**Background**

We rent automation to small workshops by the week. Our customers need a white six-axis collaborative robot arm that loads machines and packs parts beside people. It travels on our carts, is set up by strangers, and gets knocked and sprayed.

**Goals**

- Payload 6 kg, gripper included, centred up to 50 mm beyond the tool face.
- Reach 914 mm, from the shoulder axis to the last wrist axis.
- Tool speed 2 m/s with the arm stretched; repeatability ±0.05 mm.
- Base, shoulder and wrist joints turn ±300° or more, the elbow ±140°.
- The arm holds its load when power fails, even at speed. One person can free any joint by hand without power.
- Our technicians change a joint's electronics without taking the arm apart or losing its zero.
- Nothing hangs outside that can snag.

**Constraints**

- 2,000 arms a year; factory cost under €6,500 each, without the control cabinet.
- Mass 17.5 kg, so that one technician can lift it onto the cart.
- It stands upright on the cart: four M8 bolts and two 6 mm pins on a 132 mm circle. The footprint stays inside a 190 mm circle, supply connector included, cable unplugged.
- Tool face to ISO 9409-1-50-4-M6. Tools bring a 12-pin M12 plug and need 24 V at 1 A, two digital inputs, two digital outputs, one analogue signal each way and RS485.
- 48 V DC from the cabinet, 250 W in usual work.
- IP54, 0 to 40 °C, indoors, with chips and coolant mist.
- ISO 10218-1, for work beside people.

**Design reasoning**

## What 6 kg asks of each joint

The worst pose is the arm stretched level, with the wrist turned so that the payload lies furthest out. I split the reach into 418 mm of upper arm, 398 mm of forearm and 98 mm of wrist, which makes 914 mm. The tool face stands 89 mm off the fifth axis, so the payload's centre is √(98² + 139²) = 170 mm from the first wrist axis and 986 mm from the shoulder.

The payload alone gives 6 × 9.81 × 0.986 = 58 N m at the shoulder, 33 at the elbow and 10 at the wrist. The links add about 57, 22 and 2 N m, an estimate from their masses. The base axis is vertical and carries only acceleration.

## Main choices

| Question | Taken | Set aside, and why |
|---|---|---|
| Elbow | Forearm beside the upper arm, axes 114 mm apart | Both in one plane: tubes of 48 and 36 mm radius meet 100 mm from the elbow at a fold of about 130°, short of 140° |
| Gear | Strain wave gear | Planetary gear: 3 arc minutes of backlash are 0.8 mm at 914 mm |
| Links | Cast round a sand core | Cut from bar: 9 kg of stock for the upper arm. Pressure die casting: a steel core can't leave, as the inside widens to 44.5 mm radius behind a 33 mm opening |
| Cable | Flat spirals inside the joints | Outside hose: snags. Slip rings: six more wearing parts to buy |
| Brake | Bolt into a slipping catch | Disc brake: a larger magnet in every joint, fed all day |

Side by side, forearm and upper arm pass with 114 − 49 − 36 = 29 mm between them near the elbow, and the gap narrows toward the joint. A hand can be pinched there, so contact detection has to guard it. A finger keeps the 25 mm that ISO 13854 asks for: less is free only in the last 4 mm beside the joint's barrel, too shallow a groove to hold it.

## One joint layout in three sizes

Each joint has a hollow frameless motor, a strain wave gear with a crossed roller bearing, a brake and a drive board on one axis. The cost aim decides the sharing: one set of boards, encoder rings and brake parts (clutch springs aside) serves the three arm joints, another the three wrists.

The gear's circular spline is the output, so the ratios are 121, 101 and 101. With 80% efficiency the large motor gives 2.4 × 121 × 0.8 = 232 N m.

| Joints | Static need, N m | Gear, lasting / peak | Motor through gear | Speed at motor's limit | Brake at friction 0.2 |
|---|---|---|---|---|---|
| J1, J2 | 115 (J2) | 140 / 217 | 232 | 154°/s | 193 |
| J3 | 55 | 64 / 107 | 101 | 196°/s | 80 |
| J4 to J6 | 12 at most | 14 / 36 | 20 | 297°/s | 16 |

The speeds are set at 150, 190 and 260°/s. The upper arm has room: at its waist (Ø80, 3.5 mm wall) it sees at most 335 N m / 15.4 cm³ = 22 MPa in the hardest brake stop, and A356 yields at about 80 MPa even as cast.

## Stopping without power

A spring pushes a bolt between the four arms of a catch on the rotor. If the rotor were stopped dead, the moving arm would overload the gear, so the catch slips between two bronze washers under a wave spring. In the large joint 256 N × 2 faces × 0.2 × 15.6 mm × 121 gives the 193 N m. If friction rises to 0.45, I estimate 335 N m on the gear, under its momentary limit of 395 but over its repeated peak of 217. Stops at full speed must therefore stay rare.

The bolt may first land on top of an arm, so the rotor can turn up to 90° before the next arm stops it. At the shoulder that is 0.74°, or about 13 mm of sag at the payload.

## Two turns of cable

Power and data run from board to board through a tube on each joint's axis. I allow a full turn each way at five joints, where the cable lies in a flat spiral. In the base it is 520 mm long, wrapped 1,125°. Opened against the 46 mm wall it still wraps 520 / 43.7 rad = 682°, so it gives about 440°. Where turns lie on each other it gives less, and the straight length in the tube must twist for the rest. The bend at the tool end is tight, about 5 mm in radius.

The supply connector sits in the base's neck, 57.5 mm from the axis, and ends at 84.5 mm. Seated out at the plate's edge it would end at 102 mm and break the 190 mm circle.

## Joints closed under rubber

At each coupling a thin nose sits over a spigot, clamped by 8 to 24 radial M4 screws at 3.5 N m. Two stretched rubber rings cover the heads and seal the seam. Where it turns, one is a V-ring whose lip runs on the housing's mouth. Axial screws would need outside flanges or access from within.

The screws clamp only after closing the fit's play, so the spigots are held close to the bore. With 12 screws I estimate 147 N m at the elbow's output at the most play, against a brake stop of 140: a thin margin. The coupling should carry a fifth more than the stop, 168 N m, so it has 24 screws and carries 2 × 147 = 294. The flange's screws into the reducer stand between them. The upper arm's coupling to the elbow has 24 too, but is worse off: with the upper arm upright and the forearm level, a hard stop of the base twists it with most of the 335 N m. With the same fifth in hand it has to carry 402, and even at the output's fit it carries only 294. Its fit must be held closer; the limits have to be worked out, with a sum that shows that fifth, and the machining will cost more. The large couplings at the base, the shoulder and the upper arm's lower end see the 335 N m too. Scaled by radius they carry 294 × 52 / 41 = 373 at the output's fit, and the upper arm's looser end less, also short of 402, so their limits belong in the same sum.

## Pieces and processes

| Pieces | Material | Process, and what it asks |
|---|---|---|
| Six housings, upper arm, elbow bend, forearm | A356 | Gravity die cast round sand cores, machined, painted; 3.5 mm basic wall |
| Base, tool body | 6061-T6 | Forged, turned from both sides, nickel plated |
| Motor housings, bearing plates | 6061-T6 | Forged, turned, anodised |
| Output flanges | 7075-T6 | Forged with the tube as a stem, hard anodised |
| Rotor shafts | 42CrMo4 | Turned, seal track hardened and ground |
| Seal sleeves | 100Cr6 | Turned, hardened, ground |
| Catches; washers; nuts | C45; phosphor bronze; 11SMnPb30 | Blanked; blanked; turned |
| Caps; brackets; lamp window | PC-ABS; PA6-GF30; PC | Injection moulded; drafted walls |
| Seam rings | NBR | Compression moulded |
| Gaskets; foils; glide discs | Foam; PC; PET | Die cut |
| Heat blocks | 6061-T6 | Sawn from flat bar |
| Drive boards, tool board | FR4 | Six layers, parts on both sides |

Bought: reducers, motors, ball bearings, seals, encoder rings, solenoids, springs, connectors and screws.

## Boards and sensing

Each drive board reads two magnetic rings, one on the rotor and one on the output. Two processors watch position and current separately, and either can cut the torque and drop the brake. Contact is sensed from motor current. In the arm joints an aluminium block leads the transistors' heat into the motor housing.

The controller limits the supply to 12 A lasting and 25 A for a second, so all axes can't give full torque at full speed together.

## Building and opening it

Each joint is built on the bench. The arm grows from the base upward: thread the cable, lay in the spiral at mid-travel, close the coupling, tighten crosswise, then slide the rings into the seam. Caps go on last.

For service, a foil is peeled off the cap and three screws come out. The board lifts off behind the bracket and the output's encoder ring. That ring's cone-point screw brings it back to the same angle, and the rotor's bonded ring keeps the exact zero.

## Check against the brief

| Target | Verdict |
|---|---|
| 6 kg, 50 mm off the face | Met by calculation for the drives: 115 of 140, 55 of 64, 12 of 14 N m; the reducers' bearings to be tested under the tilting load |
| Reach 914 mm | Met: 418 + 398 + 98 |
| 2 m/s | Met: 150°/s × 0.914 m = 2.4 m/s |
| ±0.05 mm | To be tested |
| Travel | To be tested: software allows ±360° and ±165°, but the cable's life is open, and the shoulder can swing the arm below the mounting face only where the cart leaves room, and not over the supply connector: that ends at 84.5 mm, and the hanging arm passes at 138 − 59 = 79 mm, so the controller has to bar it |
| Holding without power | At rest met by calculation, least at the wrists (16 against 12 N m), after the sag; at speed to be tested, as the bolt has only milliseconds to fall between two arms |
| Freeing by hand | Missed: it is slow, as the cap must come off, with tools, to reach the bolt's tab; the force it takes is to be tested too. Each cap needs a sealed lever, sunk flush so that nothing can snag or knock it, that draws the tab from outside without tools, and has to pass the IP54 test with it. The lever's way to the tab, its seal and its return, which must leave the bolt free to fall, have to be worked out |
| Electronics change, zero kept | To be tested, the wrists above all |
| Nothing outside to snag | Met on the arm; only the supply and tool plugs stand out |
| 17.5 kg | Missed: estimated 18.5 kg, plus 0.1 kg of wire. Question to the buyer: may it weigh 18.6 kg plus what the release levers add, or are magnesium castings worth it, a third lighter but dearer and less stiff? |
| Footprint 190 mm | Met: 170 mm |
| Cart and tool faces | Met; beside the neck the M8 bolts must be socket-head screws without washers |
| Tool port | Socket and leads for every signal are there; the circuits are to be tested |
| 48 V, 250 W | To be tested; estimated 5.2 A in usual work, which is 250 W with nothing in hand, so the controller has to hold the average down |
| IP54, 0 to 40 °C | To be tested; the PC-ABS caps and PC foils must also stand coolant mist and knocks without cracking |
| ISO 10218-1 | To be tested, with the gap at the elbow and the slow release as open risks |
| 2,000 a year | Met by the choice of processes: castings, forgings, mouldings and blanked parts |
| €6,500 | Not shown yet: served by shared joint parts, cast links and only two types of drive board, but the cost has to be added up from quotes, reducers and motors first |

## To be done next

None of this is in the model that follows. Points 1 and 2 hold up its release; point 3 holds up only the order for the casting dies.

1. Make the brakes quick to open by hand.
2. Secure the upper arm's coupling to the elbow against slipping, by a closer fit, and work out the large couplings' limits with it.
3. Settle the mass with the buyer.

design.py (build123d, millimetres) builds the pieces and their assembly, and ends with product, the parts list, where each made piece names the folder of its shop programs. Its other words: bodies: what moves as one, the first standing still; joins: how the copies of a body hold; joints: a tree, each at 0 in the pose drawn; couples: gears, screws, belts and cables; order: each copy with the way it comes from, and how far; show: about six seconds of the product at work; stands: false if it is held, hung or bolted down; mounted: what a wall, door or bench holds; yearly: how many are made in a year; spec: the ratings, loads, sizes and flows of such a product; drives: what moves each axis; tools: tool points with their payload; harnesses: wires and cables with their ends, holds and runs, cut to length; tolerances: datums, sizes and fits that matter, by piece. Part 1 of 3:

FILE: design.py
"""Six-axis collaborative arm: 6 kg payload, 914 mm reach, about 18.6 kg where 17.5 are asked for.

Each joint has a frame of its own: z is its axis, with 0 in the middle of its seam and +z toward the cap;
its side neck points along +x. The pieces of a joint are built in that frame, in three sizes from one set of functions.
"""
import functools
import math
from types import SimpleNamespace as Sizes

from build123d import *

# ---------------------------------------------------------------- axes and pose
SHOULDER_HEIGHT = 96
UPPER_ARM = 418
FOREARM = 398
WRIST_OFFSET = 122  # J5 beside J1
WRIST_STEP = 98  # J4 to J6
TOOL_REACH = 89  # J5 to the tool face
BASE_TURN, SHOULDER_LEAN, ELBOW_FOLD = 15, 29, 89

# ---------------------------------------------------------------- couplings: a thin nose, clamped onto a spigot by a ring of radial countersunk screws
# The screws are tightened to 3.5 N m. They clamp only once they have closed the pilot's play, so the spigot is held close under the size of the nose's H7 bore
PILOT_SLIP, TURNED_BAND, MILLED_BAND = 0.007, 0.025, 0.036  # a side, off the spigot; how far under the bore's size it may be on an output flange and on a link
SEAM, NARROW_RING = 7.8, 2.6  # from a nose's shoulder to the lip or mouth opposite: a white keeper ring and a grey seal; the keeper is the narrow one where the seam turns
RING_STRETCH, RING_WALL, RING_SQUEEZE = 1.1, 5.2, 0.5  # a side, which is 2 to 3.6%, of which moulding and 40 K take 1.2; how far a link's lip sinks into its ring
RING_SLEEVE, RING_BODY, RING_LIP, RING_SHROUD = (1.2, 5.4), 2, 0.6, (0.7, 0.5)  # of a V-ring: its sleeve's wall and end, its body's end, how far its lip is bent back, its shroud's edge and gap
RING_STUD, STUD_HOLE = (2.55, 1.2), (2.5, 1.5)  # four studs, pressed in, key a V-ring to its nose
NOSE_STEP = 4.6  # nose below the skin
NOSE_BORE = 8  # its bore below the skin
THROAT = 16  # inner edge of its seat below the skin
NOSE_TIP, SEAT, SEAT_RING = 6, 4.5, 6  # tip before and seat behind the screws, and the seat's thickness
WRIST_SEAT_RING = 5.2  # the seat's thickness where a wrist's bus spiral opens behind it
SPIRAL_ROOM, GLIDE_DISC, GLIDE_PLAY = 14, 1, 0.3  # in base and tool body: the wall of the bus spiral's room below the skin; thickness and play of the disc that is its floor
COUPLING_SCREW, SUNK_HEAD, HEAD_BELOW = (4, 10), (7.5, 0.45), 0.25  # thread and length; the head, the height of its rim, and its top below the nose
HEAD_SEAT, FLANGE_TAP, FLANGE_DRILL = (7.7, 0.6, 4.3), 7.5, 8.6  # a countersink's mouth, how deep that lies, and its clearance hole; the blind threads in an output flange
MOUTH, MOUTH_WALL, MOUTH_END = SEAM / 2, 3, 6.6  # a housing's lip round the next nose; the V-ring runs on its machined face, 1.1 inside the skin
ZERO_MARK = (0.8, 0.5, 2.2)  # size, depth and place below the skin of a dot on the mouth, which faces a stud's hole when the joint is at zero
DOWEL_AT = 11.2  # below the skin
DOWEL_IN, DOWEL_OUT, DOWEL_TIGHT, DOWEL_LOOSE = 5, 3, 2.98, 3.03
SLIP, CUP_SLIP = 0.02, 0.05  # a side, off the spigots inside a drive, and off the one that enters a housing
BOND = 0.025  # a side, in bonded seats
LEAD, PILOT_LEAD = 0.5, 0.3  # lead-in chamfers
THREAD = {1.6: (0.35, 1.8), 2: (0.4, 2.4), 2.5: (0.45, 2.9), 3: (0.5, 3.4), 4: (0.7, 4.5), 5: (0.8, 5.5), 6: (1, 6.6)}  # pitch, clearance hole
RADIAL_TAP, RADIAL_DRILL = 6.2, 7.5

# ---------------------------------------------------------------- housings and caps
CAST_WALL = 3.5
CAP_WALL, CAP_DRAFT, CAP_PLAY = 2.2, 0.6, 0.15
LIP_HEIGHT, LIP_EASE, LIP_BORE = 8, 6, 5.4  # the lip inside the cap is less slanted than the rim
GASKET, GASKET_GAP, GASKET_INSET = 2, 1.3, 0.5
GASKET_GROOVE, GASKET_ROOT = 2, 3.4  # the groove at the lip's foot: its width, and its floor below the skin
CAP_WELL, WELL_WALL, WELL_FLOOR, WELL_DRAFT = 6.2, 1.5, 2, 1  # three screws in wells hold a cap on the posts of the board
FACE_FOIL, FACE_RIM, FACE_PLAY = 0.3, 0.8, 0.15  # the cap's flat top is a self-adhesive foil in a recess, which hides and seals the wells

# ---------------------------------------------------------------- drives, all
GEAR_FACE, GEAR_PILOT = 4, 3.5  # output face of the circular spline, and the depth of its pilot
PLATE, PLATE_SPIGOTS, PLATE_SLIP, CUP_FLANGE, CUP_FLOOR = 3, (2, 2.5), 0.03, 4, 6
BEARING_WIDTH, RACEWAY = 7, 0.6
CAM_FROM, HUB_WALL, TUBE_SEAL = 8, 4, 3
SLEEVE_TRACK, SLEEVE_LEAD, SLEEVE_SLOPE = 3.2, 1.8, 15  # the tube seal's hardened sleeve: its ground track, and the length and angle of its lead-in
CONE_FLAT = 0.3  # on the point of a set screw
HUB_SCREW, HUB_SEAT, HUB_SCREW_ANGLES = (3, 5), (2.6, 1, 1.1), (120, 240)  # cone points in the shaft carry the cam's thrust
STAR, STAR_ARMS, STAR_ARM = 1.9, 4, 5  # brake catch
# The hardened catch runs dry between two keyed bronze washers (friction 0.2 to 0.45), which a wave spring presses against a nut. It slips if the bolt falls in at speed.
# The nut is set on the bench to the spring's load, the slip torque is tried, and the thread is locked; it can be moved by CLUTCH_FLOAT either way, a fifth of that load
CLUTCH_ROOM, CLUTCH_SQUEEZE, CLUTCH_WASHER, CLUTCH_FLOAT = 2.7, 2, 0.76, 0.4
NUT, NUT_PITCH, NUT_THREAD, NUT_PIN = 2, 0.5, 3.4, 1.5  # its thickness and pitch, the length of the shaft's thread, and the holes for a pin spanner
BEARING_SQUEEZE, END_FLOAT = 0.5, 0.2  # of the rear bearing's wave washer, which goes flat under the cam's thrust (170 N at the most)
BOLT, BOLT_SLOT, BOLT_STROKE, BOLT_HEIGHT, BOLT_TIP, PLUNGER = 3, 3.2, 2.5, 5.2, 2.9, (4, 5.5)
SOLENOID, SOLENOID_EAR, SOLENOID_ANGLE = (10.5, 12, 10), (2.3, 8.2), 105
RELEASE_TAB = (0.8, 4, 23)  # on the bolt's tail: thickness, width, and its top above the motor housing
BOLT_FLATS, BOLT_PLAY = 2, 0.05  # across the two flats of that tail, which keep the tab in line with its notch in the board; the bolt's play in the solenoid, a side
MOTOR_RING, JOINT_RING, ENCODER_GAP = 2, 5.5, 1.45  # widths of the encoder rings; ring to board, the 0.9 reader chip included
SET_SCREW, SET_SCREW_AT, SET_SEAT, RING_SLIP = (2, 8), 3.3, (1.8, 0.8, 2), 0.01  # its cone sits in a seat in the tube's wall, and so clocks the joint's ring; that ring's play, a side
BUSH_WALL, BUSH_DEPTH, BUSH_HEAD = 0.6, 5, 1.5
TUBE_FUNNEL = 7  # the tube's mouth in the output flange, in which the bus bends off the axis
POST, POST_ANGLES, STANDOFF_FLATS = 13, (35, 155, 275), {2.5: 5, 3: 5.5}
BOARD, BRACKET, BRACKET_BAR = 1.6, 2.5, 4
EYE, EYE_DROP, EYE_WALL = 8.4, 3, 1.6  # the bracket's eyes are cups: bore, how far they hang below the bars, wall and floor
CAP_POST, CAP_POST_THREAD, CAP_SCREW = 6, 4.5, (3, 6)  # the standoff that clamps an eye, and takes a screw of the cap
MOTOR_LEAD_ANGLE, BRAKE_LEAD_ANGLE = 252, 140
PLUG_ANGLES = {"J1": -50, "J2": 68, "J3": 205, "J4": 173, "J5": -68, "J6": 50, "J7": 89}  # bus through the neck and through the tube, motor, brake; in the arm also CAN beside J1 and J2, and the wrists' outlet
HEAT_BLOCK, HEAT_SCREWS, HEAT_HEAD, GAP_PAD = (6.35, 35, 11.11), 12, (4.2, 3.5), 1.2  # the block under the arm board's transistors, its screws' distance and counterbore, and the pad's free thickness

# What lies behind the motor comes in two sizes: one for the three arm joints and one for the wrists. Radii
ARM_KIT = Sizes(name="Arm", tube=9, tube_bore=7.5, tube_end=8.5, bore=9.75, journal=15, shoulder=16.5, bearing=21, races=(17.1, 18.9), track=14, seal=19, seal_width=5, sleeve=10, tube_seal=13,
                cam=13, hub=10, key=(3, 8), nut=17, wave=(17.5, 0.5), flats=13, star=(17.6, 20.6), collar=23.8, ring_bore=11, ring=17.25, reader=13.5,
                post=31, board=41.5, plug=34, bridge=27.5, notch=33, lead_notch=27, lead_hole=7, bundle=5.2)
WRIST_KIT = Sizes(name="Wrist", tube=6, tube_bore=4.75, tube_end=5.6, bore=6.5, journal=10, shoulder=11.5, bearing=16, races=(11.9, 12.2), track=9.5, seal=13.5, seal_width=4, sleeve=7, tube_seal=10,
                  cam=9, hub=8, key=(2, 6), nut=12.5, wave=(13.2, 0.3), flats=8.7, star=(12.6, 15.3), collar=18.5, ring_bore=8, ring=14.5, reader=11.25,
                  post=22, board=31.5, plug=25, bridge=17.5, notch=24, lead_notch=20, lead_hole=5, bundle=4.2)


def drive(**given):
    """A joint size: the given sizes, and the levels along its axis that follow from them."""
    j = Sizes(**given)
    j.brim = GEAR_FACE + j.gear_length
    j.ledge = j.brim + PLATE + CUP_FLANGE
    j.front_bearing = j.brim + 1
    j.stack_from = j.front_bearing + BEARING_WIDTH + 4
    j.stack_to = j.stack_from + j.stack
    j.floor = j.stack_to + j.winding + 1
    j.back = j.floor + CUP_FLOOR
    j.board = j.back + POST
    j.star = j.floor + BEARING_WIDTH + CLUTCH_ROOM + CLUTCH_WASHER
    j.flats = j.star - CLUTCH_WASHER - CLUTCH_FLOAT - 0.1
    j.collar_floor = j.star - CLUTCH_FLOAT - 0.5
    j.nut = j.star + STAR + CLUTCH_WASHER
    j.motor_ring = j.board - ENCODER_GAP - MOTOR_RING
    j.joint_ring = j.board + BOARD + ENCODER_GAP
    j.tube_to = j.joint_ring + JOINT_RING
    j.eye = j.board + BOARD + j.rise + EYE_WALL
    j.bracket = j.board + BOARD + j.rise + EYE_DROP
    j.cap_seat = j.eye + CAP_POST
    j.hub_from = CAM_FROM + j.cam_width
    j.hub_to = j.hub_from + j.kit.hub
    j.track = j.hub_to + 2.5 * (j.kit.track - j.kit.cam)  # the end of the seal's lead-in
    return j


# The first line of each size is the outside; the others are reducer, motor and clutch spring (strip, waves, turns; newtons)
LARGE = drive(name="Large", shell="Large", r=60, cross=65, neck=73, neck_r=60, blend=(6, 1, 90), rim=40, slant=24, top=73, top_tilt=8, top_r=46, top_shift=3, bevel=42,
              size=25, ratio=120, gear=55, gear_length=34, gear_circle=51, gear_screws=(12, 4, 40), ring_from=14, spline=42.5, spline_length=13.5, pilot=33.5, flex=31.5, flex_pilot=43,
              out_circle=38.5, out_screws=(16, 4, 12), cam_width=9, brim_seal=(91.7, 1.8), pilot_seal=1.2, ledge_depth=10,
              stator=42.5, air=31.5, rotor=25.5, stack=23, winding=5.5, bare=2.2, cup=46.5, leads=36.5, clutch=(0.5, 3, 4), clutch_load=256, rise=20, kit=ARM_KIT)
MEDIUM = drive(name="Medium", shell="Medium", r=49, cross=61, neck=57, neck_r=49, blend=(4, 8, 90), rim=31, slant=25, top=62, top_tilt=9, top_r=39, top_shift=-1, bevel=42,
               size=20, ratio=100, gear=45, gear_length=29, gear_circle=42, gear_screws=(12, 3, 35), ring_from=13, spline=35, spline_length=12, pilot=28, flex=25.2, flex_pilot=35,
               out_circle=31, out_screws=(12, 3, 10), cam_width=8, brim_seal=(74.5, 2), pilot_seal=0.8, ledge_depth=8,
               stator=35, air=25.5, rotor=20, stack=18, winding=5, bare=2, cup=38.5, leads=30, clutch=(0.5, 3, 2), clutch_load=128, rise=17, kit=ARM_KIT)
SMALL = drive(name="Small", shell="Small", r=39, cross=45, neck=53, neck_r=39, blend=(4.5, 2, 90), rim=27, slant=24, top=54, top_tilt=3, top_r=29, top_shift=1, bevel=45,
              size=14, ratio=100, gear=35, gear_length=23.5, gear_circle=32, gear_screws=(8, 3, 30), ring_from=10.5, spline=25, spline_length=9.5, pilot=19, flex=17.6, flex_pilot=25.5,
              out_circle=22, out_screws=(8, 3, 10), cam_width=6, brim_seal=(55, 1.2), pilot_seal=0.8, ledge_depth=6.5,
              stator=25, air=17.5, rotor=13, stack=8, winding=4, bare=1.6, cup=28.5, leads=21.5, clutch=(0.2, 3, 3), clutch_load=35, rise=12, kit=WRIST_KIT)
SMALL_NARROW = Sizes(**{**vars(SMALL), "shell": "Narrow-necked small", "neck_r": 36, "blend": (7, 5, 80)})  # J4, on the forearm
JOINTS = [LARGE, LARGE, MEDIUM, SMALL_NARROW, SMALL, SMALL]
RADIAL_SCREWS = {60: 24, 49: 24, 39: 8, 36: 16}  # by the radius of the coupling

# ---------------------------------------------------------------- links: (distance from the lower axis, radius)
BEND_ALONG, BEND_ASIDE = 68, 53
UPPER_ARM_ENDS = (LARGE.neck, LARGE.neck_r), (UPPER_ARM - MEDIUM.neck, MEDIUM.neck_r)
UPPER_ARM_ROWS = [(100, 56.5), (140, 48), (180, 41.5), (215, 40), (260, 42.5), (300, 46), (335, 48)]
FOREARM_ENDS = (BEND_ALONG, SMALL_NARROW.neck_r), (FOREARM - SMALL_NARROW.neck, SMALL_NARROW.neck_r)
FOREARM_ROWS = [(95, 35), (125, 33), (162, 31.5), (205, 31), (254, 32), (290, 33.5), (320, 35)]
LINK_LIP, LINK_GROOVE = 2, 6.5

# ---------------------------------------------------------------- base
BASE_R, BASE_PLATE, BASE_NECK = 75, 10, 59
BASE_CIRCLE, BASE_HOLE = 66, 9  # four M8 on a circle of 132
BASE_FLOOR, BASE_PIN, BASE_PIN_DEPTH = 5.5, 6, 6
BOSS_R, BOSS_WIDTH, BOSS_HEIGHT = 65, 20, 8  # the low boss that stands on the plate against the neck
BOSS_ROOT, BOSS_CORNER, BOSS_EDGE, NECK_FOOT = 3.2, 2, 1, 0.76  # its blends and its top edge; the blend of neck and boss into the plate
INLET_ANGLE, INLET_R, INLET_LENGTH, INLET_SLEEVE = -67.5, 7.5, 27, 6
INLET_HEIGHT = 12  # as low as its thread can lie over the floor
INLET_FACE, INLET_THREAD, INLET_SHANK, INLET_TROUGH, INLET_CONTACTS = 57.5, 12, 14, 16, 3
SADDLE_AT, SADDLE_ANGLE, SADDLE, SADDLE_FOOT = 22, 0, (15, 9, 6), 2
EARTH_AT, EARTH_ANGLE, EARTH_LUG = 33, -135, 0.8
BASE_GLIDE, BASE_GLIDE_EYE = -12, 15  # the shoulder for the glide disc, and the radius of that disc's eye
BUS_SLOT, BUS_SLOT_AT, BUS_SLOT_ANGLE = (40, 9), 34, 95  # where the bus comes up through that disc

# ---------------------------------------------------------------- tool end; the face is ISO 9409-1-50-4-M6
TOOL_FACE = SMALL.cross - TOOL_REACH
SPIGOT_R, SPIGOT_HEIGHT, RECESS_R, RECESS_DEPTH, TOOL_CIRCLE, TOOL_PIN = 31.5, 7, 15.75, 6, 25, 6
TOOL_TAP, TOOL_DRILL, TOOL_PIN_DEPTH = 9, 11.5, 7
SIDE_HOLE_AT, SIDE_HOLE_ANGLES = -27, (45, 90, 135, 225, 270, 315)
INSET_AT, INSET_WIDTH, INSET_HEIGHT, INSET_FLOOR, INSET_CORNER, INSET_WALL = -26, 33, 18, 33.5, 2.1, 2
LIGHT_AT, LIGHT_HOLE = -26, 7
TOOL_LEDGE, TOOL_WELL, TOOL_FLOOR, TOOL_BOARD, TOOL_BOARD_CIRCLE, TOOL_BOARD_ANGLES = -31, 15.5, -33, 22.5, 19, (90, 270)
TOOL_GLIDE, TOOL_GLIDE_EYE = -17, 13.5  # the shoulder for the glide disc, and the radius of that disc's eye
SPACER, TIE_POST = 2, 10  # under the tool board, and on it
SOCKET_AT, SOCKET_FACE, SOCKET_THREAD, SOCKET_PITCH, SOCKET_SPOT, SOCKET_LENGTH = -23, 35.5, 14, 1, 22, 10

UP = (Align.CENTER, Align.CENTER, Align.MIN)
DOWN = (Align.CENTER, Align.CENTER, Align.MAX)


def sin(angle):
    return math.sin(math.radians(angle))


def cos(angle):
    return math.cos(math.radians(angle))


def tan(angle):
    return math.tan(math.radians(angle))


def polar(r, angle, z=0):
    return Vector(r * cos(angle), r * sin(angle), z)


def spaced(count, shift=0):
    """Angles all round, the first `shift` pitches from +x."""
    return [(k + shift) * 360 / count for k in range(count)]


def radial(r, angle, z=0):
    """A place on a round face, with its z pointing outward."""
    return Rot(0, 0, angle) * Location((r, 0, z), (0, 90, 0))


def under(r, angle, z):
    """A place on a face that looks toward -z, with its z pointing outward."""
    return Location(polar(r, angle, z), (180, 0, 0))


def slanted(z, angle):
    """A plane through z on the axis that rises toward +x."""
    return Plane((0, 0, z), (cos(angle), 0, sin(angle)), (-sin(angle), 0, cos(angle)))


def neck_place(j):
    return Location((j.neck, 0, j.cross), (0, 90, 0))


def half_pitch(r):
    return 180 / RADIAL_SCREWS[r]


def dowel_spot(r):
    """Radius and angle of the dowel that clocks a coupling."""
    return r - DOWEL_AT, 180 + half_pitch(r)


def corners(outside, inside):
    """The closed outline of a turned piece. Both sides are (r, z) with z rising; a third number chamfers that corner."""
    ring, points = [*outside, *reversed(inside)], []
    for before, (r, z, *edge), after in zip(ring[-1:] + ring, ring, ring[1:] + ring[:1]):
        for other in (before, after) if edge else ():
            share = edge[0] / math.dist((r, z), other[:2])
            points.append((r + (other[0] - r) * share, z + (other[1] - z) * share))
        if not edge:
            points.append((r, z))
    return points


def section(outside, inside):
    """The half section of a turned piece, as a sketch on XZ."""
    with BuildSketch(Plane.XZ) as half:
        Polygon(*corners(outside, inside), align=None)
    return half.sketch


def band(inner, outer, low, high, edge=0):
    """The half section of a plain ring or disc."""
    e = (edge,) if edge else ()
    return section([(outer, low, *e), (outer, high, *e)], [(inner, low, *e), (inner, high, *e)] if inner else [(0, low), (0, high)])


@functools.cache
def bore(*steps):
    """A stepped hole below z = 0: (diameter, depth) from the mouth inward."""
    with BuildPart() as tool:
        for d, depth in steps:
            Cylinder(d / 2, depth, align=DOWN)
    return tool.part


def nose_outline(r):
    """Outside and inside of the nose of a coupling, from its shoulder and its seat to its tip."""
    return [(r - NOSE_STEP, -SEAM / 2), (r - NOSE_STEP, NOSE_TIP, LEAD)], [(r - THROAT, -SEAT), (r - NOSE_BORE, -SEAT), (r - NOSE_BORE, NOSE_TIP, LEAD)]


@functools.cache
def nose(r):
    outside, _ = nose_outline(r)
    with BuildPart() as boss:
        revolve(section([(r - NOSE_STEP, -SEAT), outside[-1]], [(0, -SEAT), (0, NOSE_TIP)]), Axis.Z)
    return boss.part


@functools.cache
def nose_pocket(r):
    _, inside = nose_outline(r)
    with BuildPart() as pocket:
        revolve(section([*inside[1:], (r - NOSE_BORE + 1, NOSE_TIP), (r - NOSE_BORE + 1, NOSE_TIP + 1)], [(0, -SEAT), (0, NOSE_TIP + 1)]), Axis.Z)
    return pocket.part


@functools.cache
def cone_seat(mouth, pilot, depth):
    """A 90 degree countersink on a pilot hole, below z = 0."""
    with BuildPart() as tool:
        revolve(section([(pilot / 2, -depth), (pilot / 2, (pilot - mouth) / 2), (mouth / 2 + 0.1, 0.1)], [(0, -depth), (0, 0.1)]), Axis.Z)
    return tool.part


def screw_spots(r, below):
    """On the axes of a coupling's screws, so far below the skin."""
    return [radial(r - below, a) for a in spaced(RADIAL_SCREWS[r])]


def spigot_threads(r):
    return screw_spots(r, NOSE_BORE + PILOT_SLIP)


def stud_spots(r, below=NOSE_STEP):
    return [radial(r - below, a + half_pitch(r)) for a in spaced(4)]


@functools.cache
def head_seat():
    """A sunk 90 degree seat and its clearance hole through a nose, below z = 0."""
    mouth, deep, clear = HEAD_SEAT
    end = NOSE_STEP - NOSE_BORE - 1
    with BuildPart() as tool:
        revolve(section([(clear / 2, end), (clear / 2, (clear - mouth) / 2 - deep), (mouth / 2, -deep), (mouth / 2, 0.1)], [(0, end), (0, 0.1)]), Axis.Z)
    return tool.part


def nose_holes(r, turning=True):
    """The seats of the screws, the dowel's hole and, where the seam turns, the holes for the V-ring's studs."""
    return [*(spot * head_seat() for spot in screw_spots(r, NOSE_STEP)), Pos(polar(*dowel_spot(r), -SEAT)) * bore((DOWEL_LOOSE, DOWEL_OUT + 0.5)),
            *(spot * bore(STUD_HOLE) for spot in stud_spots(r) if turning)]


# ================================================================ skin
def neck_blend(j):
    """The side neck, flowing from its round end into the barrel: a loft through rings that wrap ever further round the barrel."""
    rear, front, wrap = j.blend
    ribs, sunk = [], j.r - 0.2
    for a in spaced(32, 16.5):
        b, y, z = wrap * sin(a), j.neck_r * sin(a), j.neck_r * cos(a)
        spread = (rear + front) / 2 + (rear - front) / 2 * cos(a)
        end = Vector(j.neck - SEAM / 2, y, j.cross + z)
        knee = Vector((j.r - y * sin(b)) / cos(b), y, j.cross + z)
        foot = polar(sunk, b, j.cross + z + spread * cos(a))
        ribs.append([*(end * (1 - t / 6) ** 2 + knee * t / 3 * (1 - t / 6) + foot * (t / 6) ** 2 for t in range(7)), Vector(-10, 0.7 * y, j.cross + 0.4 * z)])
    rings = [Wire([Edge.make_spline(list(ring), periodic=True, parameters=list(range(33)))]) for ring in zip(*ribs)]
    return Solid(Shell([Face(rings[0]), *Shell.make_loft(rings[:-1]).faces(), *Shell.make_loft(rings[-2:], True).faces(), Face(rings[-1])])).fix()


def rim_plane(j, lift=0):
    return slanted(j.cross + j.rim, j.slant).offset(lift)


def lip_plane(j):
    return slanted(j.cross + j.rim + LIP_HEIGHT, j.slant - LIP_EASE * SMALL.r / j.r)


def skirt_r(j, z, inset=0):
    """Radius of the cap's drafted skirt, which is flush with the barrel at its lowest point."""
    return j.r - inset - (z - j.cross - j.rim + j.r * tan(j.slant)) * tan(CAP_DRAFT)


def skirt(j, inset=0):
    levels = j.cross, j.cross + j.top + 20
    return section([(skirt_r(j, z, inset), z) for z in levels], [(0, z) for z in levels])


def zero_mark(j):
    return under(j.r - ZERO_MARK[2], half_pitch(j.r), MOUTH)


def carries_joint(j):
    """Whether the neck of such a housing may hold the next joint's output."""
    return j is LARGE or j is SMALL


def housing_body(j, stock=0):
    """The outside of a T housing: barrel with its slanted rim, the cap's lip, and the side neck. stock: on rim and lip."""
    with BuildPart() as lip:
        revolve(skirt(j, CAP_WALL + CAP_PLAY - stock), Axis.Z)
        split(bisect_by=lip_plane(j), keep=Keep.BOTTOM)
        if not stock:
            chamfer(lip.faces().filter_by(GeomType.PLANE).sort_by(Axis.Z)[-1].edges(), LEAD)
            extrude(rim_plane(j, -0.5) * (gasket_outline(j, -1) - gasket_outline(j, GASKET_ROOT)), GASKET_GROOVE + 0.5, mode=Mode.SUBTRACT)
    with BuildPart() as body:
        with Locations(Location((0, 0, MOUTH), (0, 0, 170))):
            Cylinder(j.r, j.cross + j.top + 20, align=UP)
        split(bisect_by=rim_plane(j, stock), keep=Keep.BOTTOM)
        add(neck_blend(j))
        add(lip.part)
    return body.part


def housing_room(j):
    """The cored room behind the ledge and in the neck"""
    behind, seat_back = j.ledge + j.ledge_depth, SEAT + (WRIST_SEAT_RING if j is SMALL else SEAT_RING)
    with BuildPart() as side:
        with Locations(neck_place(j)):
            add(bore((2 * (j.neck_r - THROAT), j.neck)))
            with Locations((0, 0, -seat_back)):
                add(bore((2 * (j.neck_r - CAST_WALL - 2.5), j.neck - seat_back)))
        fillet(side.edges().filter_by(GeomType.CIRCLE).group_by(SortBy.RADIUS)[-1].sort_by(Axis.X)[-1], 2)
        revolve(band(0, j.r - 0.5, 0, behind), Axis.Z, mode=Mode.SUBTRACT)
    with BuildPart() as room:
        revolve(band(0, j.r - CAST_WALL, behind, j.cross + j.top + 20), Axis.Z)
        fillet(room.edges().sort_by(Axis.Z)[0], 1.5)
        split(bisect_by=rim_plane(j, -4), keep=Keep.BOTTOM)
        revolve(band(0, j.r - LIP_BORE, behind, j.cross + j.top + 20), Axis.Z)
        add(side.part)
    return room.part


def housing_bore(j):
    """The machined bore from the mouth through the ledge"""
    return [(j.r - MOUTH_WALL, MOUTH), (j.r - MOUTH_WALL, MOUTH_END), (j.gear + 0.3, MOUTH_END), (j.gear + 0.3, j.ledge), (j.cup, j.ledge, LEAD), (j.cup, j.ledge + j.ledge_depth + 1)]


def make_housing(j):
    count, m, _ = j.gear_screws
    with BuildPart() as housing:
        add(housing_body(j))
        add(neck_place(j) * nose(j.neck_r))
        add(housing_room(j), mode=Mode.SUBTRACT)
        revolve(section(housing_bore(j), [(0, MOUTH), (0, j.ledge + j.ledge_depth + 1)]), Axis.Z, mode=Mode.SUBTRACT)
        with Locations(neck_place(j)):
            add([nose_pocket(j.neck_r), *nose_holes(j.neck_r, carries_joint(j))], mode=Mode.SUBTRACT)
        with Locations(*[under(j.gear_circle, a, j.ledge) for a in spaced(count, 0.5)]):
            add(bore((m, j.ledge_depth + 2)), mode=Mode.SUBTRACT)
        with Locations(zero_mark(j)):
            add(bore(ZERO_MARK[:2]), mode=Mode.SUBTRACT)
    return housing.part


def cap_body(j, inset):
    """A drafted skirt under a tilted flat top with a crowned bevel."""
    edge = (j.top_r - inset * tan(j.bevel / 2 - 5), -inset)
    foot = (edge[0] + 26 * cos(j.bevel + 5), edge[1] - 26 * sin(j.bevel + 5))
    with BuildPart() as crown:
        with BuildSketch(Plane.XZ):
            with BuildLine():
                Polyline(foot, (foot[0] + 30, -100), (0, -100), (0, -inset), edge)
                RadiusArc(edge, foot, 50 - inset)
            make_face()
        revolve(axis=Axis.Z)
    with BuildPart() as body:
        revolve(skirt(j, inset), Axis.Z)
        add(slanted(j.cross + j.top, j.top_tilt) * Pos(j.top_shift, 0) * crown.part, mode=Mode.INTERSECT)
    return body.part


def skirt_oval(j, z, inset):
    """Where the skirt is cut parallel to the rim, through z on the axis."""
    r = skirt_r(j, z, inset)
    with BuildSketch(slanted(z, j.slant)) as oval:
        with Locations((-r * tan(CAP_DRAFT) * tan(j.slant) / cos(j.slant), 0)):
            Ellipse(r / cos(j.slant), r)
    return oval.sketch


def face_place(j):
    """The floor of the recess in the cap's top."""
    return slanted(j.cross + j.top, j.top_tilt).location * Pos(j.top_shift, 0, -FACE_FOIL)


def face_outline(j, play=FACE_PLAY):
    with BuildSketch() as disc:
        Circle(j.top_r - FACE_RIM - play)
    return disc.sketch


def well_section(foot, r, z):
    """The half section of a screw's well or of its boss: those points, then a drafted wall from (r, z) up through the cap's top."""
    top = z + 25
    return section([*foot, (r, z), (r + 25 * tan(WELL_DRAFT), top)], [(0, 0), (0, top)])


def cap_outside(j):
    """The cap's body with the recess for its foil and the wells of its screws"""
    clear = THREAD[CAP_SCREW[0]][1] / 2 + 0.1
    with BuildPart() as well:
        revolve(well_section([(clear, 0), (clear, WELL_FLOOR)], CAP_WELL / 2, WELL_FLOOR), Axis.Z)
    with BuildPart() as body:
        add(cap_body(j, 0))
        extrude(face_place(j) * face_outline(j, 0), 1, mode=Mode.SUBTRACT)
        with Locations(*post_spots(j, j.cap_seat)):
            add(well.part, mode=Mode.SUBTRACT)
    return body.part


def cap_room(j):
    """The inside of the cap, with a lead-in at the rim and three bosses that stand on the board's posts"""
    rim = j.cross + j.rim + GASKET_GAP / cos(j.slant)
    with BuildPart() as boss:
        revolve(well_section([], CAP_WELL / 2 + WELL_WALL, 0), Axis.Z)
    with BuildPart() as room:
        add(cap_body(j, CAP_WALL))
        loft([skirt_oval(j, rim - 0.2, CAP_WALL - LEAD - 0.1), skirt_oval(j, rim + 2 * LEAD + 0.4, CAP_WALL + 0.2)], ruled=True)
        with Locations(*post_spots(j, j.cap_seat)):
            add(boss.part, mode=Mode.SUBTRACT)
    return room.part


def make_cap(j):
    with BuildPart() as cap:
        add(cap_outside(j))
        add(cap_room(j), mode=Mode.SUBTRACT)
        split(bisect_by=rim_plane(j, GASKET_GAP), keep=Keep.TOP)
    return cap.part


def make_cap_foil(j):
    """It is peeled off to reach the cap's screws, and a new one is laid on."""
    with BuildPart() as foil:
        extrude(face_outline(j), FACE_FOIL)
    return foil.part


def gasket_outline(j, inset):
    with BuildSketch() as oval:
        Ellipse((j.r - inset) / cos(j.slant), j.r - inset)
    return oval.sketch


def make_cap_gasket(j):
    """Closed-cell foam that lies flat on the slanted rim; drawn free, so the cap squeezes it by a third."""
    with BuildPart() as gasket:
        extrude(gasket_outline(j, GASKET_INSET), GASKET)
        extrude(gasket_outline(j, GASKET_ROOT), GASKET, mode=Mode.SUBTRACT)
    return gasket.part


def link_end(r):
    """Lip, groove and spigot at the end of a link, from the skin to the throat, in the frame of the coupling"""
    pilot = r - NOSE_BORE - PILOT_SLIP
    return [(r, SEAM / 2), (r - LINK_LIP, SEAM / 2), (r - LINK_LIP, LINK_GROOVE), (pilot, LINK_GROOVE), (pilot, LEAD - SEAT), (pilot - LEAD, -SEAT), (r - THROAT, -SEAT), (r - THROAT, LINK_GROOVE + 1)]


def link_places(ends):
    return Pos(0, 0, ends[0][0]), Location((0, 0, ends[1][0]), (180, 0, 0))


def link_section(ends, rows):
    (z0, r0), (z1, r1) = ends
    low, high = [(r, z0 + z) for r, z in link_end(r0)], [(r, z1 - z) for r, z in link_end(r1)]
    inner = [(r - CAST_WALL, z) for z, r in rows]
    with BuildSketch(Plane.XZ) as half:
        with BuildLine():
            Spline(low[0], *[(r, z) for z, r in rows], high[0])
            Polyline(*high, inner[-1])
            Spline(*inner)
            Polyline(*low, inner[0])
        make_face()
    return half.sketch


def make_link(ends, rows):
    with BuildPart() as link:
        revolve(link_section(ends, rows), Axis.Z)
        for place, (_, r) in zip(link_places(ends), ends):
            with Locations(*[place * spot for spot in spigot_threads(r)]):
                add(bore((COUPLING_SCREW[0], THROAT - NOSE_BORE + 1)), mode=Mode.SUBTRACT)
            add(place * under(*dowel_spot(r), -SEAT) * bore((DOWEL_TIGHT, DOWEL_IN + 0.5)), mode=Mode.SUBTRACT)
    return link.part


def make_upper_arm():
    return make_link(UPPER_ARM_ENDS, UPPER_ARM_ROWS)


def make_forearm():
    return make_link(FOREARM_ENDS, FOREARM_ROWS)


BEND_ENDS = (Location(), MEDIUM.r), (Location((BEND_ALONG, 0, -BEND_ASIDE), (0, 90, 180)), SMALL_NARROW.neck_r)


def bend_body(wall=0):
    """Round sections between two quarter ellipses, the inner and the outer line of the bend."""
    (_, wide), (_, slim) = BEND_ENDS
    x, z, rings = BEND_ALONG - SEAM / 2, -SEAM / 2, []
    for a in range(0, 91, 15):
        near, far = (Vector(x - (x - s * wide) * cos(a), 0, z - (BEND_ASIDE - s * slim + z) * sin(a)) for s in (1, -1))
        across = (near - far).normalized()
        rings.append(Plane((near + far) / 2, across, across.cross(Vector(0, 1, 0))) * Rot(0, 0, 170) * Wire.make_circle((near - far).length / 2 - wall))
    return Solid.make_loft(rings)


def bend_room():
    with BuildPart() as room:
        add(bend_body(CAST_WALL + 0.3))
        for place, _ in BEND_ENDS:
            split(bisect_by=Plane(place).offset(-SEAT - SEAT_RING), keep=Keep.BOTTOM)
        for place, r in BEND_ENDS:
            add(place * bore((2 * (r - THROAT), SEAT + SEAT_RING + 1)))
    return room.part


def make_elbow_bend():
    with BuildPart() as bend:
        add(bend_body())
        add([place * nose(r) for place, r in BEND_ENDS])
        add(bend_room(), mode=Mode.SUBTRACT)
        for place, r in BEND_ENDS:
            with Locations(place):
                add([nose_pocket(r), *nose_holes(r, r == MEDIUM.r)], mode=Mode.SUBTRACT)
    return bend.part


def rubber_ring(r, outside, *lead):
    """A ring that is stretched onto a nose, drawn free. outside: (wall, z) from its first face to its last; lead: a chamfer at both ends of its bore."""
    inner = r - NOSE_STEP - RING_STRETCH
    with BuildPart() as ring:
        revolve(section([(inner + wall, z) for wall, z in outside], [(inner, outside[0][1], *lead), (inner, outside[-1][1], *lead)]), Axis.Z)
    return ring.part


def make_grey_ring(r):
    """The V-ring of a turning seam: behind a shroud its greased lip bends back on the housing's mouth, its sleeve seals on the nose beyond the screws, and its studs take the lip's drag."""
    (wall, _), tip, shroud, edge = RING_SLEEVE, MOUTH + RING_LIP, RING_WALL - RING_SHROUD[0], MOUTH - RING_SHROUD[1]
    with BuildPart() as ring:
        add(rubber_ring(r, [(RING_WALL, NARROW_RING - SEAM / 2), (RING_WALL, edge), (shroud, edge), (wall + 1.9, RING_BODY), (wall + 1, RING_BODY), (wall + 2.3, tip - 0.4), (wall + 1.6, tip),
                            (wall + 0.35, RING_BODY + 0.6), (wall, RING_BODY + 0.6), RING_SLEEVE]))
        with Locations(*stud_spots(r, NOSE_STEP + RING_STRETCH + RING_STUD[1])):
            Cylinder(RING_STUD[0] / 2, RING_STUD[1] + 1, align=UP)
    return ring.part


def make_seam_ring(r):
    """The grey ring of a fixed seam, squeezed between its keeper and the link's lip, under which its sleeve is caught."""
    face = SEAM / 2 + RING_SQUEEZE
    return rubber_ring(r, [(RING_WALL, SEAM / 2 - NARROW_RING), (RING_WALL, face), (NOSE_STEP - LINK_LIP - 0.2, face), RING_SLEEVE])


def make_keeper_ring(r, width=NARROW_RING):
    """Goes on last, into the gap that the grey ring came in by, and holds that ring against its seat."""
    return rubber_ring(r, [(RING_WALL, -SEAM / 2), (RING_WALL, width - SEAM / 2)], LEAD)


def make_seam_keeper_ring(r):
    return make_keeper_ring(r, SEAM - NARROW_RING)


# ================================================================ base and tool end
BASE_UNDER = LARGE.cross - SHOULDER_HEIGHT  # the mounting face, below the ring of J1


def spiral_nose(r, shoulder):
    """The outline of a nose whose throat is counterbored for a bus spiral, down to that shoulder."""
    outside, inside = nose_outline(r)
    return outside, [(r - THROAT, shoulder), (r - SPIRAL_ROOM, shoulder), (r - SPIRAL_ROOM, -SEAT, PILOT_LEAD), *inside[1:]]


def glide_disc(r, eye, slots=()):
    """The smooth floor on which a bus spiral slides, clear of the leads and parts below. Its rim is self-adhesive."""
    with BuildPart() as disc:
        with BuildSketch():
            Circle(r - SPIRAL_ROOM - GLIDE_PLAY)
            Circle(eye, mode=Mode.SUBTRACT)
            for size, at, angle in slots:
                with Locations(polar(at, angle)):
                    SlotOverall(*size, angle + 90, mode=Mode.SUBTRACT)
        extrude(amount=GLIDE_DISC)
    return disc.part


def make_base_glide_disc():
    return glide_disc(LARGE.r, BASE_GLIDE_EYE, [(BUS_SLOT, BUS_SLOT_AT, BUS_SLOT_ANGLE)])


def make_tool_glide_disc():
    return glide_disc(SMALL.r, TOOL_GLIDE_EYE)


def base_outline(boss=False):
    """As turned, the boss runs all round, with stock for the blend at its foot."""
    outside, inside = spiral_nose(LARGE.r, BASE_GLIDE)
    top, floor = BASE_UNDER + BASE_PLATE, BASE_UNDER + BASE_FLOOR
    foot = [(BOSS_R, top, NECK_FOOT), (BOSS_R, top + BOSS_HEIGHT, BOSS_EDGE), (BASE_NECK, top + BOSS_HEIGHT)] if boss else [(BASE_NECK, top)]
    return ([(BASE_R, BASE_UNDER, LEAD), (BASE_R, top, LEAD), *foot, (BASE_NECK, -SEAM / 2), *outside],
            [(0, BASE_UNDER), (0, floor), (LARGE.r - THROAT, floor), *inside])


INLET_SPOT = radial(INLET_FACE, INLET_ANGLE, BASE_UNDER + INLET_HEIGHT)
SADDLE_SPOT = Location(polar(SADDLE_AT, SADDLE_ANGLE, BASE_UNDER + BASE_FLOOR), (0, 0, SADDLE_ANGLE - 90))
EARTH_SPOT = Pos(polar(EARTH_AT, EARTH_ANGLE, BASE_UNDER + BASE_FLOOR))


def make_base():
    with BuildPart() as boss:
        with BuildSketch(Plane.XY.offset(BASE_UNDER)) as plan:
            Circle(BASE_NECK)
            Rectangle(BASE_R, BOSS_WIDTH, align=(Align.MIN, Align.CENTER))
            Circle(BOSS_R, mode=Mode.INTERSECT)
            for side, radius in ((-1, BOSS_CORNER), (0, BOSS_ROOT)):
                fillet(plan.vertices().filter_by(lambda v: abs(v.Y) > 1).group_by(Axis.X)[side], radius)
        extrude(amount=BASE_PLATE + BOSS_HEIGHT)
        revolve(section(*base_outline(boss=True)), Axis.Z, mode=Mode.INTERSECT)
    with BuildPart() as base:
        revolve(section(*base_outline()), Axis.Z)
        add(boss.part)
        fillet(base.faces().filter_by(Plane.XY).sort_by_distance((BASE_CIRCLE + 3, 0, BASE_UNDER + BASE_PLATE))[0].inner_wires()[0].edges(), NECK_FOOT)
        add(nose_holes(LARGE.r), mode=Mode.SUBTRACT)
        with PolarLocations(BASE_CIRCLE, 4, 45):
            Hole(BASE_HOLE / 2)
        with Locations(*[under(BASE_CIRCLE, a, BASE_UNDER) for a in (90, 270)]):  # locating holes
            add(bore((BASE_PIN, BASE_PIN_DEPTH)), mode=Mode.SUBTRACT)
        with Locations(INLET_SPOT):
            Cylinder(INLET_TROUGH / 2, INLET_LENGTH, align=UP, mode=Mode.SUBTRACT)
            add(bore((INLET_THREAD, INLET_SHANK + 1)), mode=Mode.SUBTRACT)
        with Locations(SADDLE_SPOT, EARTH_SPOT):
            add(bore((3, BASE_FLOOR)), mode=Mode.SUBTRACT)
    return base.part


def tool_outline():
    outside, inside = spiral_nose(SMALL.r, TOOL_GLIDE)
    step, recess = TOOL_FACE + SPIGOT_HEIGHT, TOOL_FACE + RECESS_DEPTH
    return ([(SPIGOT_R - 0.01, TOOL_FACE, LEAD), (SPIGOT_R - 0.01, step), (SMALL.r, step, LEAD), (SMALL.r, -SEAM / 2, 1), *outside],
            [(RECESS_R, TOOL_FACE, LEAD), (RECESS_R, recess), (0, recess), (0, TOOL_FLOOR), (TOOL_WELL, TOOL_FLOOR), (TOOL_WELL, TOOL_LEDGE), (SMALL.r - THROAT, TOOL_LEDGE), *inside])


def inset_outline(margin):
    with BuildSketch(Plane.YZ.offset(-INSET_FLOOR)) as window:
        RectangleRounded(INSET_WIDTH - 2 * margin, INSET_HEIGHT - 2 * margin, max(INSET_CORNER - margin, 1))
    return window.sketch

def make_tool_body():
    with BuildPart() as body:
        revolve(section(*tool_outline()), Axis.Z)
        add(nose_holes(SMALL.r), mode=Mode.SUBTRACT)
        with Locations(*[under(TOOL_CIRCLE, a, TOOL_FACE) for a in spaced(4, 0.5)]):
            add(bore((6, TOOL_TAP), (5, TOOL_DRILL)), mode=Mode.SUBTRACT)
        with Locations(under(TOOL_CIRCLE, 180, TOOL_FACE)):
            add(bore((TOOL_PIN, TOOL_PIN_DEPTH)), mode=Mode.SUBTRACT)
        with Locations(*[radial(SMALL.r, a, SIDE_HOLE_AT) for a in SIDE_HOLE_ANGLES]):
            add(bore((3, RADIAL_TAP), (2.5, RADIAL_DRILL)), mode=Mode.SUBTRACT)
        with Locations(*[polar(TOOL_BOARD_CIRCLE, a, TOOL_LEDGE) for a in TOOL_BOARD_ANGLES]):
            add(bore((2.5, RADIAL_TAP), (2.05, RADIAL_DRILL)), mode=Mode.SUBTRACT)
        extrude(Pos(0, 0, INSET_AT) * inset_outline(0), -10, mode=Mode.SUBTRACT)
        with Locations(radial(SMALL.r, 180, LIGHT_AT)):
            add(bore((LIGHT_HOLE, THROAT + 1)), mode=Mode.SUBTRACT)
        with Locations(radial(SMALL.r, 0, SOCKET_AT)):
            add(bore((SOCKET_SPOT, SMALL.r - SOCKET_FACE), (SOCKET_THREAD, THROAT + 2)), mode=Mode.SUBTRACT)
    return body.part


def inset_body(wall):
    with BuildPart() as body:
        loft([inset_outline(0.1 + wall), Pos(-8, 0) * inset_outline(0.25 + wall)], ruled=True)
        Cylinder(SMALL.r - wall, 2 * INSET_HEIGHT, mode=Mode.INTERSECT)
    return body.part


def make_inset():
    """The dark window over the status lamp."""
    with BuildPart() as inset:
        add(inset_body(0))
        add(inset_body(INSET_WALL), mode=Mode.SUBTRACT)
    return inset.part


def make_tool_board():
    with BuildPart() as board:
        Cylinder(TOOL_BOARD, BOARD, align=UP)
        with Locations(*[polar(TOOL_BOARD_CIRCLE, a) for a in TOOL_BOARD_ANGLES]):
            Hole(2.7 / 2)
    return board.part


# ================================================================ made pieces of a drive
FLANGE_BOSS = GEAR_FACE + GEAR_PILOT - 0.2


def flange_outline(j):
    k, pilot, seat = j.kit, j.r - NOSE_BORE - PILOT_SLIP, j.kit.tube_end - RING_SLIP
    return ([(pilot, -SEAT, LEAD), (pilot, GEAR_FACE, LEAD), (j.pilot - SLIP, GEAR_FACE), (j.pilot - SLIP, FLANGE_BOSS, PILOT_LEAD), (k.tube, FLANGE_BOSS),
             (k.tube, j.joint_ring), (seat, j.joint_ring), (seat, j.tube_to, 0.3)],
            [(k.tube_bore, -SEAT, TUBE_FUNNEL), (k.tube_bore, j.tube_to, 0.3)])


def flange_angles(j):
    """In the two smaller flanges these screws stand between the coupling's, whose threads reach in nearly to their heads."""
    return [a + half_pitch(j.r) for a in spaced(j.out_screws[0])]


def ring_seat(j, below=0):
    """The seat of the set screw that clocks the joint's encoder ring."""
    return radial(j.kit.tube_end - RING_SLIP - below, 180, j.joint_ring + SET_SCREW_AT)


def make_output_flange(j):
    """The output flange, in one piece with the tube that turns the joint encoder and shields the cables."""
    (_, m, _), (screw, _) = j.out_screws, COUPLING_SCREW
    with BuildPart() as flange:
        revolve(section(*flange_outline(j)), Axis.Z)
        with Locations(*[under(j.out_circle, a, -SEAT) for a in flange_angles(j)]):
            add(bore((1.5 * m + 1.5, m + 0.3), (THREAD[m][1], SEAT + GEAR_FACE)), mode=Mode.SUBTRACT)
        with Locations(*spigot_threads(j.r)):
            add(bore((screw, FLANGE_TAP), (screw - THREAD[screw][0], FLANGE_DRILL)), mode=Mode.SUBTRACT)
        with Locations(ring_seat(j)):
            add(cone_seat(*SET_SEAT), mode=Mode.SUBTRACT)
        with Locations(under(*dowel_spot(j.r), -SEAT)):
            add(bore((DOWEL_TIGHT, DOWEL_IN + 0.5)), mode=Mode.SUBTRACT)
    return flange.part


def sleeve_outline(k, stock=0):
    outer, inner, end = k.sleeve + stock, k.tube + BOND - stock, SLEEVE_TRACK + SLEEVE_LEAD
    return [(outer, 0), (outer, SLEEVE_TRACK), (outer - SLEEVE_LEAD * tan(SLEEVE_SLOPE), end)], [(inner, 0), (inner, end)]


def make_seal_sleeve(k):
    """The tube seal's track, bonded at the tube's root. The whole tube passes inside the seal's lip, which only the sleeve's lead-in spreads."""
    with BuildPart() as sleeve:
        revolve(section(*sleeve_outline(k)), Axis.Z)
    return sleeve.part


def plate_outline(j):
    k, z, end = j.kit, j.brim, j.front_bearing + BEARING_WIDTH
    tip, front, rear = z - k.seal_width - 0.2, z - PLATE_SPIGOTS[0], z + PLATE + PLATE_SPIGOTS[1]
    return ([(k.seal + 2.5, tip, LEAD), (k.seal + 2.5, front), (j.flex_pilot - SLIP, front, PILOT_LEAD), (j.flex_pilot - SLIP, z), (j.gear, z), (j.gear, z + PLATE),
             (j.stator + BOND - PLATE_SLIP, z + PLATE), (j.stator + BOND - PLATE_SLIP, rear, PILOT_LEAD), (k.bearing + 2, rear), (k.bearing + 2, end)],
            [(k.seal, tip, LEAD), (k.seal, z - 0.2), (k.seal - 1, z - 0.2), (k.seal - 1, j.front_bearing), (k.bearing, j.front_bearing), (k.bearing, end, LEAD)])


def make_bearing_plate(j):
    """Closes the motor toward the reducer, centres the two on each other, and carries the front bearing and the lip seal."""
    count, m, _ = j.gear_screws
    with BuildPart() as plate:
        revolve(section(*plate_outline(j)), Axis.Z)
        with PolarLocations(j.gear_circle, count, 180 / count):
            Hole(THREAD[m][1] / 2, j.board)
    return plate.part


def cup_outline(j):
    k, z, top = j.kit, j.brim + PLATE, j.back + BOLT_HEIGHT + 3.5
    spring, lip, clear = j.floor + BEARING_WIDTH + k.wave[1] + END_FLOAT, j.collar_floor, j.stator - j.bare + 0.9
    return ([(j.gear, z), (j.gear, j.ledge, LEAD), (j.cup - CUP_SLIP, j.ledge), (j.cup - CUP_SLIP, j.back, 1), (k.collar, j.back), (k.collar, top, LEAD)],
            [(j.stator + BOND, z, PILOT_LEAD), (j.stator + BOND, j.stack_to), (clear, j.stack_to), (clear, j.floor), (k.bearing + 0.01, j.floor, LEAD), (k.bearing + 0.01, spring),
             (k.wave[0], spring), (k.wave[0], lip), (k.star[1] + 0.6, lip), (k.star[1] + 0.6, top)])


def solenoid_face(k):
    """The radius at which the pulled bolt clears the catch by 0.5."""
    return k.star[1] + 0.5 + BOLT_TIP


def solenoid_place(j):
    return Rot(0, 0, SOLENOID_ANGLE) * Pos(solenoid_face(j.kit), 0, j.back)


def solenoid_ears(j):
    return [solenoid_place(j) * Pos(SOLENOID_EAR[0], side * SOLENOID_EAR[1]) for side in (1, -1)]


def heat_block_place(j):
    return Rot(0, 0, PLUG_ANGLES["J3"]) * Pos(j.kit.bridge, 0, j.back)


def heat_block_screws(j):
    return [heat_block_place(j) * Pos(0, side * HEAT_SCREWS / 2) for side in (1, -1) if j.kit is ARM_KIT]


def make_heat_block():
    """Leads the heat of the arm board's transistors into the motor housing."""
    with BuildPart() as block:
        Box(*HEAT_BLOCK, align=UP)
        with Locations(*[(0, side * HEAT_SCREWS / 2, HEAT_BLOCK[2]) for side in (1, -1)]):
            CounterBoreHole(THREAD[2][1] / 2, HEAT_HEAD[0] / 2, HEAT_HEAD[1])
    return block.part


def make_motor_housing(j):
    """A flanged cup for the stator; its floor carries the rear bearing, and its collar guides the brake bolt."""
    count, m, _ = j.gear_screws
    with BuildPart() as cup:
        revolve(section(*cup_outline(j)), Axis.Z)
        with PolarLocations(j.gear_circle, count, 180 / count):
            Hole(THREAD[m][1] / 2, j.board)
        with Locations(*[polar(j.kit.post, a, j.back) for a in POST_ANGLES]):
            add(bore((3, CUP_FLOOR)), mode=Mode.SUBTRACT)
        with Locations(*solenoid_ears(j), *heat_block_screws(j)):
            add(bore((2, CUP_FLOOR)), mode=Mode.SUBTRACT)
        with Locations(polar(j.leads, MOTOR_LEAD_ANGLE, j.back)):
            add(bore((j.kit.lead_hole, CUP_FLOOR)), mode=Mode.SUBTRACT)
        with Locations(Rot(0, 0, SOLENOID_ANGLE) * Pos(j.kit.collar - 1.5, 0, j.back + BOLT_HEIGHT - BOLT_SLOT / 2)):
            Box(7, BOLT_SLOT, 10, align=UP, mode=Mode.SUBTRACT)
    return cup.part


def shaft_outline(j):
    """Toward the reducer it steps down twice, so that neither the front bearing nor the key's seat touches the seal's track or lip."""
    k, z, seat = j.kit, j.front_bearing + BEARING_WIDTH, j.rotor - BOND
    cam, journal, clutch, end = k.cam - 0.01, k.journal + 0.007, k.track - 0.01, j.motor_ring + MOTOR_RING
    return ([(cam, j.hub_from, 0.3), (cam, j.hub_to), (k.track, j.track), (k.track, j.brim), (journal, j.front_bearing), (journal, z), (k.shoulder, z), (k.shoulder, z + 1),
             (j.rotor + 1.5, z + 1), (j.rotor + 1.5, j.stack_from - 2), (seat, j.stack_from - 2, LEAD), (seat, j.stack_to + 2, LEAD), (k.shoulder, j.stack_to + 2, LEAD),
             (k.shoulder, j.floor), (journal, j.floor), (journal, j.flats, 0.2), (clutch, j.flats), (clutch, j.motor_ring, 0.3), (k.ring_bore - BOND, j.motor_ring), (k.ring_bore - BOND, end, 0.3)],
            [(k.bore, j.hub_from, 0.3), (k.bore, end, 0.3)])


def key_place(j):
    """The floor of the key's seat."""
    return radial(j.kit.cam - 0.6 * j.kit.key[0], 0, (j.hub_from + j.hub_to) / 2)


def hub_spots(j, r):
    return [radial(r, a, (j.hub_from + j.hub_to) / 2) for a in HUB_SCREW_ANGLES]


def make_rotor_shaft(j):
    k = j.kit
    with BuildPart() as shaft:
        revolve(section(*shaft_outline(j)), Axis.Z)
        with BuildSketch(Plane(key_place(j))):  # DIN 6885 seat
            SlotOverall(k.key[1], k.key[0])
        extrude(amount=k.key[0], mode=Mode.SUBTRACT)
        with Locations(*hub_spots(j, k.cam)):
            add(cone_seat(*HUB_SEAT), mode=Mode.SUBTRACT)
        with Locations(*[radial(k.flats, a, j.motor_ring) for a in (0, 180)]):  # flats for the clutch washers
            Box(2 * (j.motor_ring - j.flats), 2 * k.track, 3, align=UP, mode=Mode.SUBTRACT)
    return shaft.part


def catch_outline(k):
    with BuildSketch() as star:
        Circle(k.star[0])
        with PolarLocations(k.star[1] / 2, STAR_ARMS, SOLENOID_ANGLE + 180 / STAR_ARMS):
            Rectangle(k.star[1], STAR_ARM)
        Circle(k.star[1], mode=Mode.INTERSECT)
        fillet(star.vertices(), 0.8)
    return star.sketch


def shaft_hole(k, keyed):
    with BuildSketch() as hole:
        Circle(k.track + 0.1)
        if keyed:
            Rectangle(2 * k.flats + 0.3, 3 * k.track, mode=Mode.INTERSECT)
    return hole.sketch


def make_brake_catch(k):
    with BuildPart() as catch:
        extrude(catch_outline(k), STAR)
        extrude(shaft_hole(k, False), STAR, mode=Mode.SUBTRACT)
    return catch.part


def washer_outline(k):
    with BuildSketch() as disc:
        Circle(k.wave[0] - 0.5)
    return disc.sketch


def make_clutch_washer(k):
    with BuildPart() as washer:
        extrude(washer_outline(k), CLUTCH_WASHER)
        extrude(shaft_hole(k, True), CLUTCH_WASHER, mode=Mode.SUBTRACT)
    return washer.part


def nut_outline(k):
    return [(k.nut, 0), (k.nut, NUT, 0.3)], [(k.track, 0), (k.track, NUT)]


def nut_pins(k):
    return [Pos(polar((k.track + k.nut) / 2, a, NUT)) for a in (90, 270)]


def make_clutch_nut(k):
    """Sets the clutch spring. The keyed washer under it keeps the catch's slip from turning it."""
    with BuildPart() as nut:
        revolve(section(*nut_outline(k)), Axis.Z)
        with Locations(*nut_pins(k)):
            Hole(NUT_PIN / 2)
    return nut.part


def board_notches(k):
    """Inner radius, angle and width of the notches for the bus, the motor leads, the brake leads and the brake's release tab."""
    return [(k.notch, 0, k.bundle + 5), (k.lead_notch, MOTOR_LEAD_ANGLE, k.lead_hole + 1), (k.board - 5, BRAKE_LEAD_ANGLE, 5),
            (solenoid_face(k) + SOLENOID[0] - 1.5, SOLENOID_ANGLE, RELEASE_TAB[1] + 2)]


def make_drive_board(k):
    with BuildPart() as board:
        with BuildSketch():
            Circle(k.board)
            Circle(k.tube + 1, mode=Mode.SUBTRACT)
            for r, angle, width in board_notches(k):
                with Locations(polar(k.board + 2, angle)):
                    SlotOverall(2 * (k.board + 2 - r), width, angle, mode=Mode.SUBTRACT)
            with Locations(*[polar(k.post, a) for a in POST_ANGLES]):
                Circle(3.2 / 2, mode=Mode.SUBTRACT)
        extrude(amount=BOARD)
    return board.part


def tie_spots(k):
    """Where the two bus leads are tied on the bracket, and the way that they run there."""
    notch, plug = polar(k.notch + 4, 0), polar(k.plug, PLUG_ANGLES["J1"])
    return {"J1": (notch + (plug - notch) * 0.4, (plug - notch).normalized()), "J2": (polar(k.plug - 9 - k.bundle / 2, PLUG_ANGLES["J2"]), polar(1, PLUG_ANGLES["J2"]))}


def eye_room():
    with BuildPart() as room:
        with Locations((0, 0, BRACKET)):
            Cone(EYE / 2 - 0.15, EYE / 2, BRACKET + EYE_DROP - EYE_WALL, align=DOWN)
    return room.part


def make_cable_bracket(k):
    """A frame on the three posts, with a bar under each bus lead for its tie."""
    posts = [polar(k.post, a) for a in POST_ANGLES]
    (neck, along), (tube, out) = tie_spots(k).values()
    path = [posts[0], tube + out * 4.5, tube - out * 4.5, posts[1], posts[2], *(polar(k.plug - 8, PLUG_ANGLES["J1"] + a) for a in (-25, 20)),
            neck + along * 3, neck - along * 3.5, polar(k.post - 4, 0), posts[0]]
    with BuildPart() as eye:
        with Locations((0, 0, BRACKET)):
            Cone(EYE / 2 + EYE_WALL - 0.2, EYE / 2 + EYE_WALL, BRACKET + EYE_DROP, align=DOWN)
    with BuildPart() as bracket:
        with BuildSketch():
            for a, b in zip(path, path[1:]):
                SlotCenterPoint((a + b) / 2, b, BRACKET_BAR)
        extrude(amount=BRACKET)
        with Locations(*posts):
            add(eye.part)
            add(eye_room(), mode=Mode.SUBTRACT)
            Hole(THREAD[3][1] / 2)
    return bracket.part


# ================================================================ bought pieces
def make_circular_spline(j):
    count, m, _ = j.out_screws
    z, groove = GEAR_FACE, j.pilot + 1.35 * j.pilot_seal
    with BuildPart() as spline:
        revolve(section([(j.spline, z, LEAD), (j.spline, z + j.spline_length)],
                        [(groove, z), (groove, z + 0.8 * j.pilot_seal), (j.pilot, z + 0.8 * j.pilot_seal), (j.pilot, z + GEAR_PILOT), (j.flex + 0.1, z + GEAR_PILOT), (j.flex + 0.1, z + j.spline_length)]), Axis.Z)
        with PolarLocations(j.out_circle, count, half_pitch(j.r)):
            Hole(m / 2, j.board)
    return spline.part


def make_output_inner_ring(j):
    """Inner ring and rollers of the crossed roller bearing."""
    z, r = (GEAR_FACE + j.spline_length + j.brim - 3) / 2, j.spline
    with BuildPart() as ring:
        revolve(section([(r, GEAR_FACE + j.spline_length), (r, z - 3), (r + 3, z), (r, z + 3), (r, j.brim - 3.5)], [(j.flex + 1, GEAR_FACE + j.spline_length), (j.flex + 1, j.brim - 3.5)]), Axis.Z)
    return ring.part


def make_output_outer_ring(j):
    count, m, _ = j.gear_screws
    z, r = (GEAR_FACE + j.spline_length + j.brim - 3) / 2, j.spline + 0.3
    with BuildPart() as ring:
        revolve(section([(j.gear, j.ring_from), (j.gear, j.brim - 3)], [(r, j.ring_from), (r, z - 2.76), (r + 2.76, z), (r, z + 2.76), (r, j.brim - 3)]), Axis.Z)
        with PolarLocations(j.gear_circle, count, 180 / count):
            Hole(THREAD[m][1] / 2, j.board)
    return ring.part
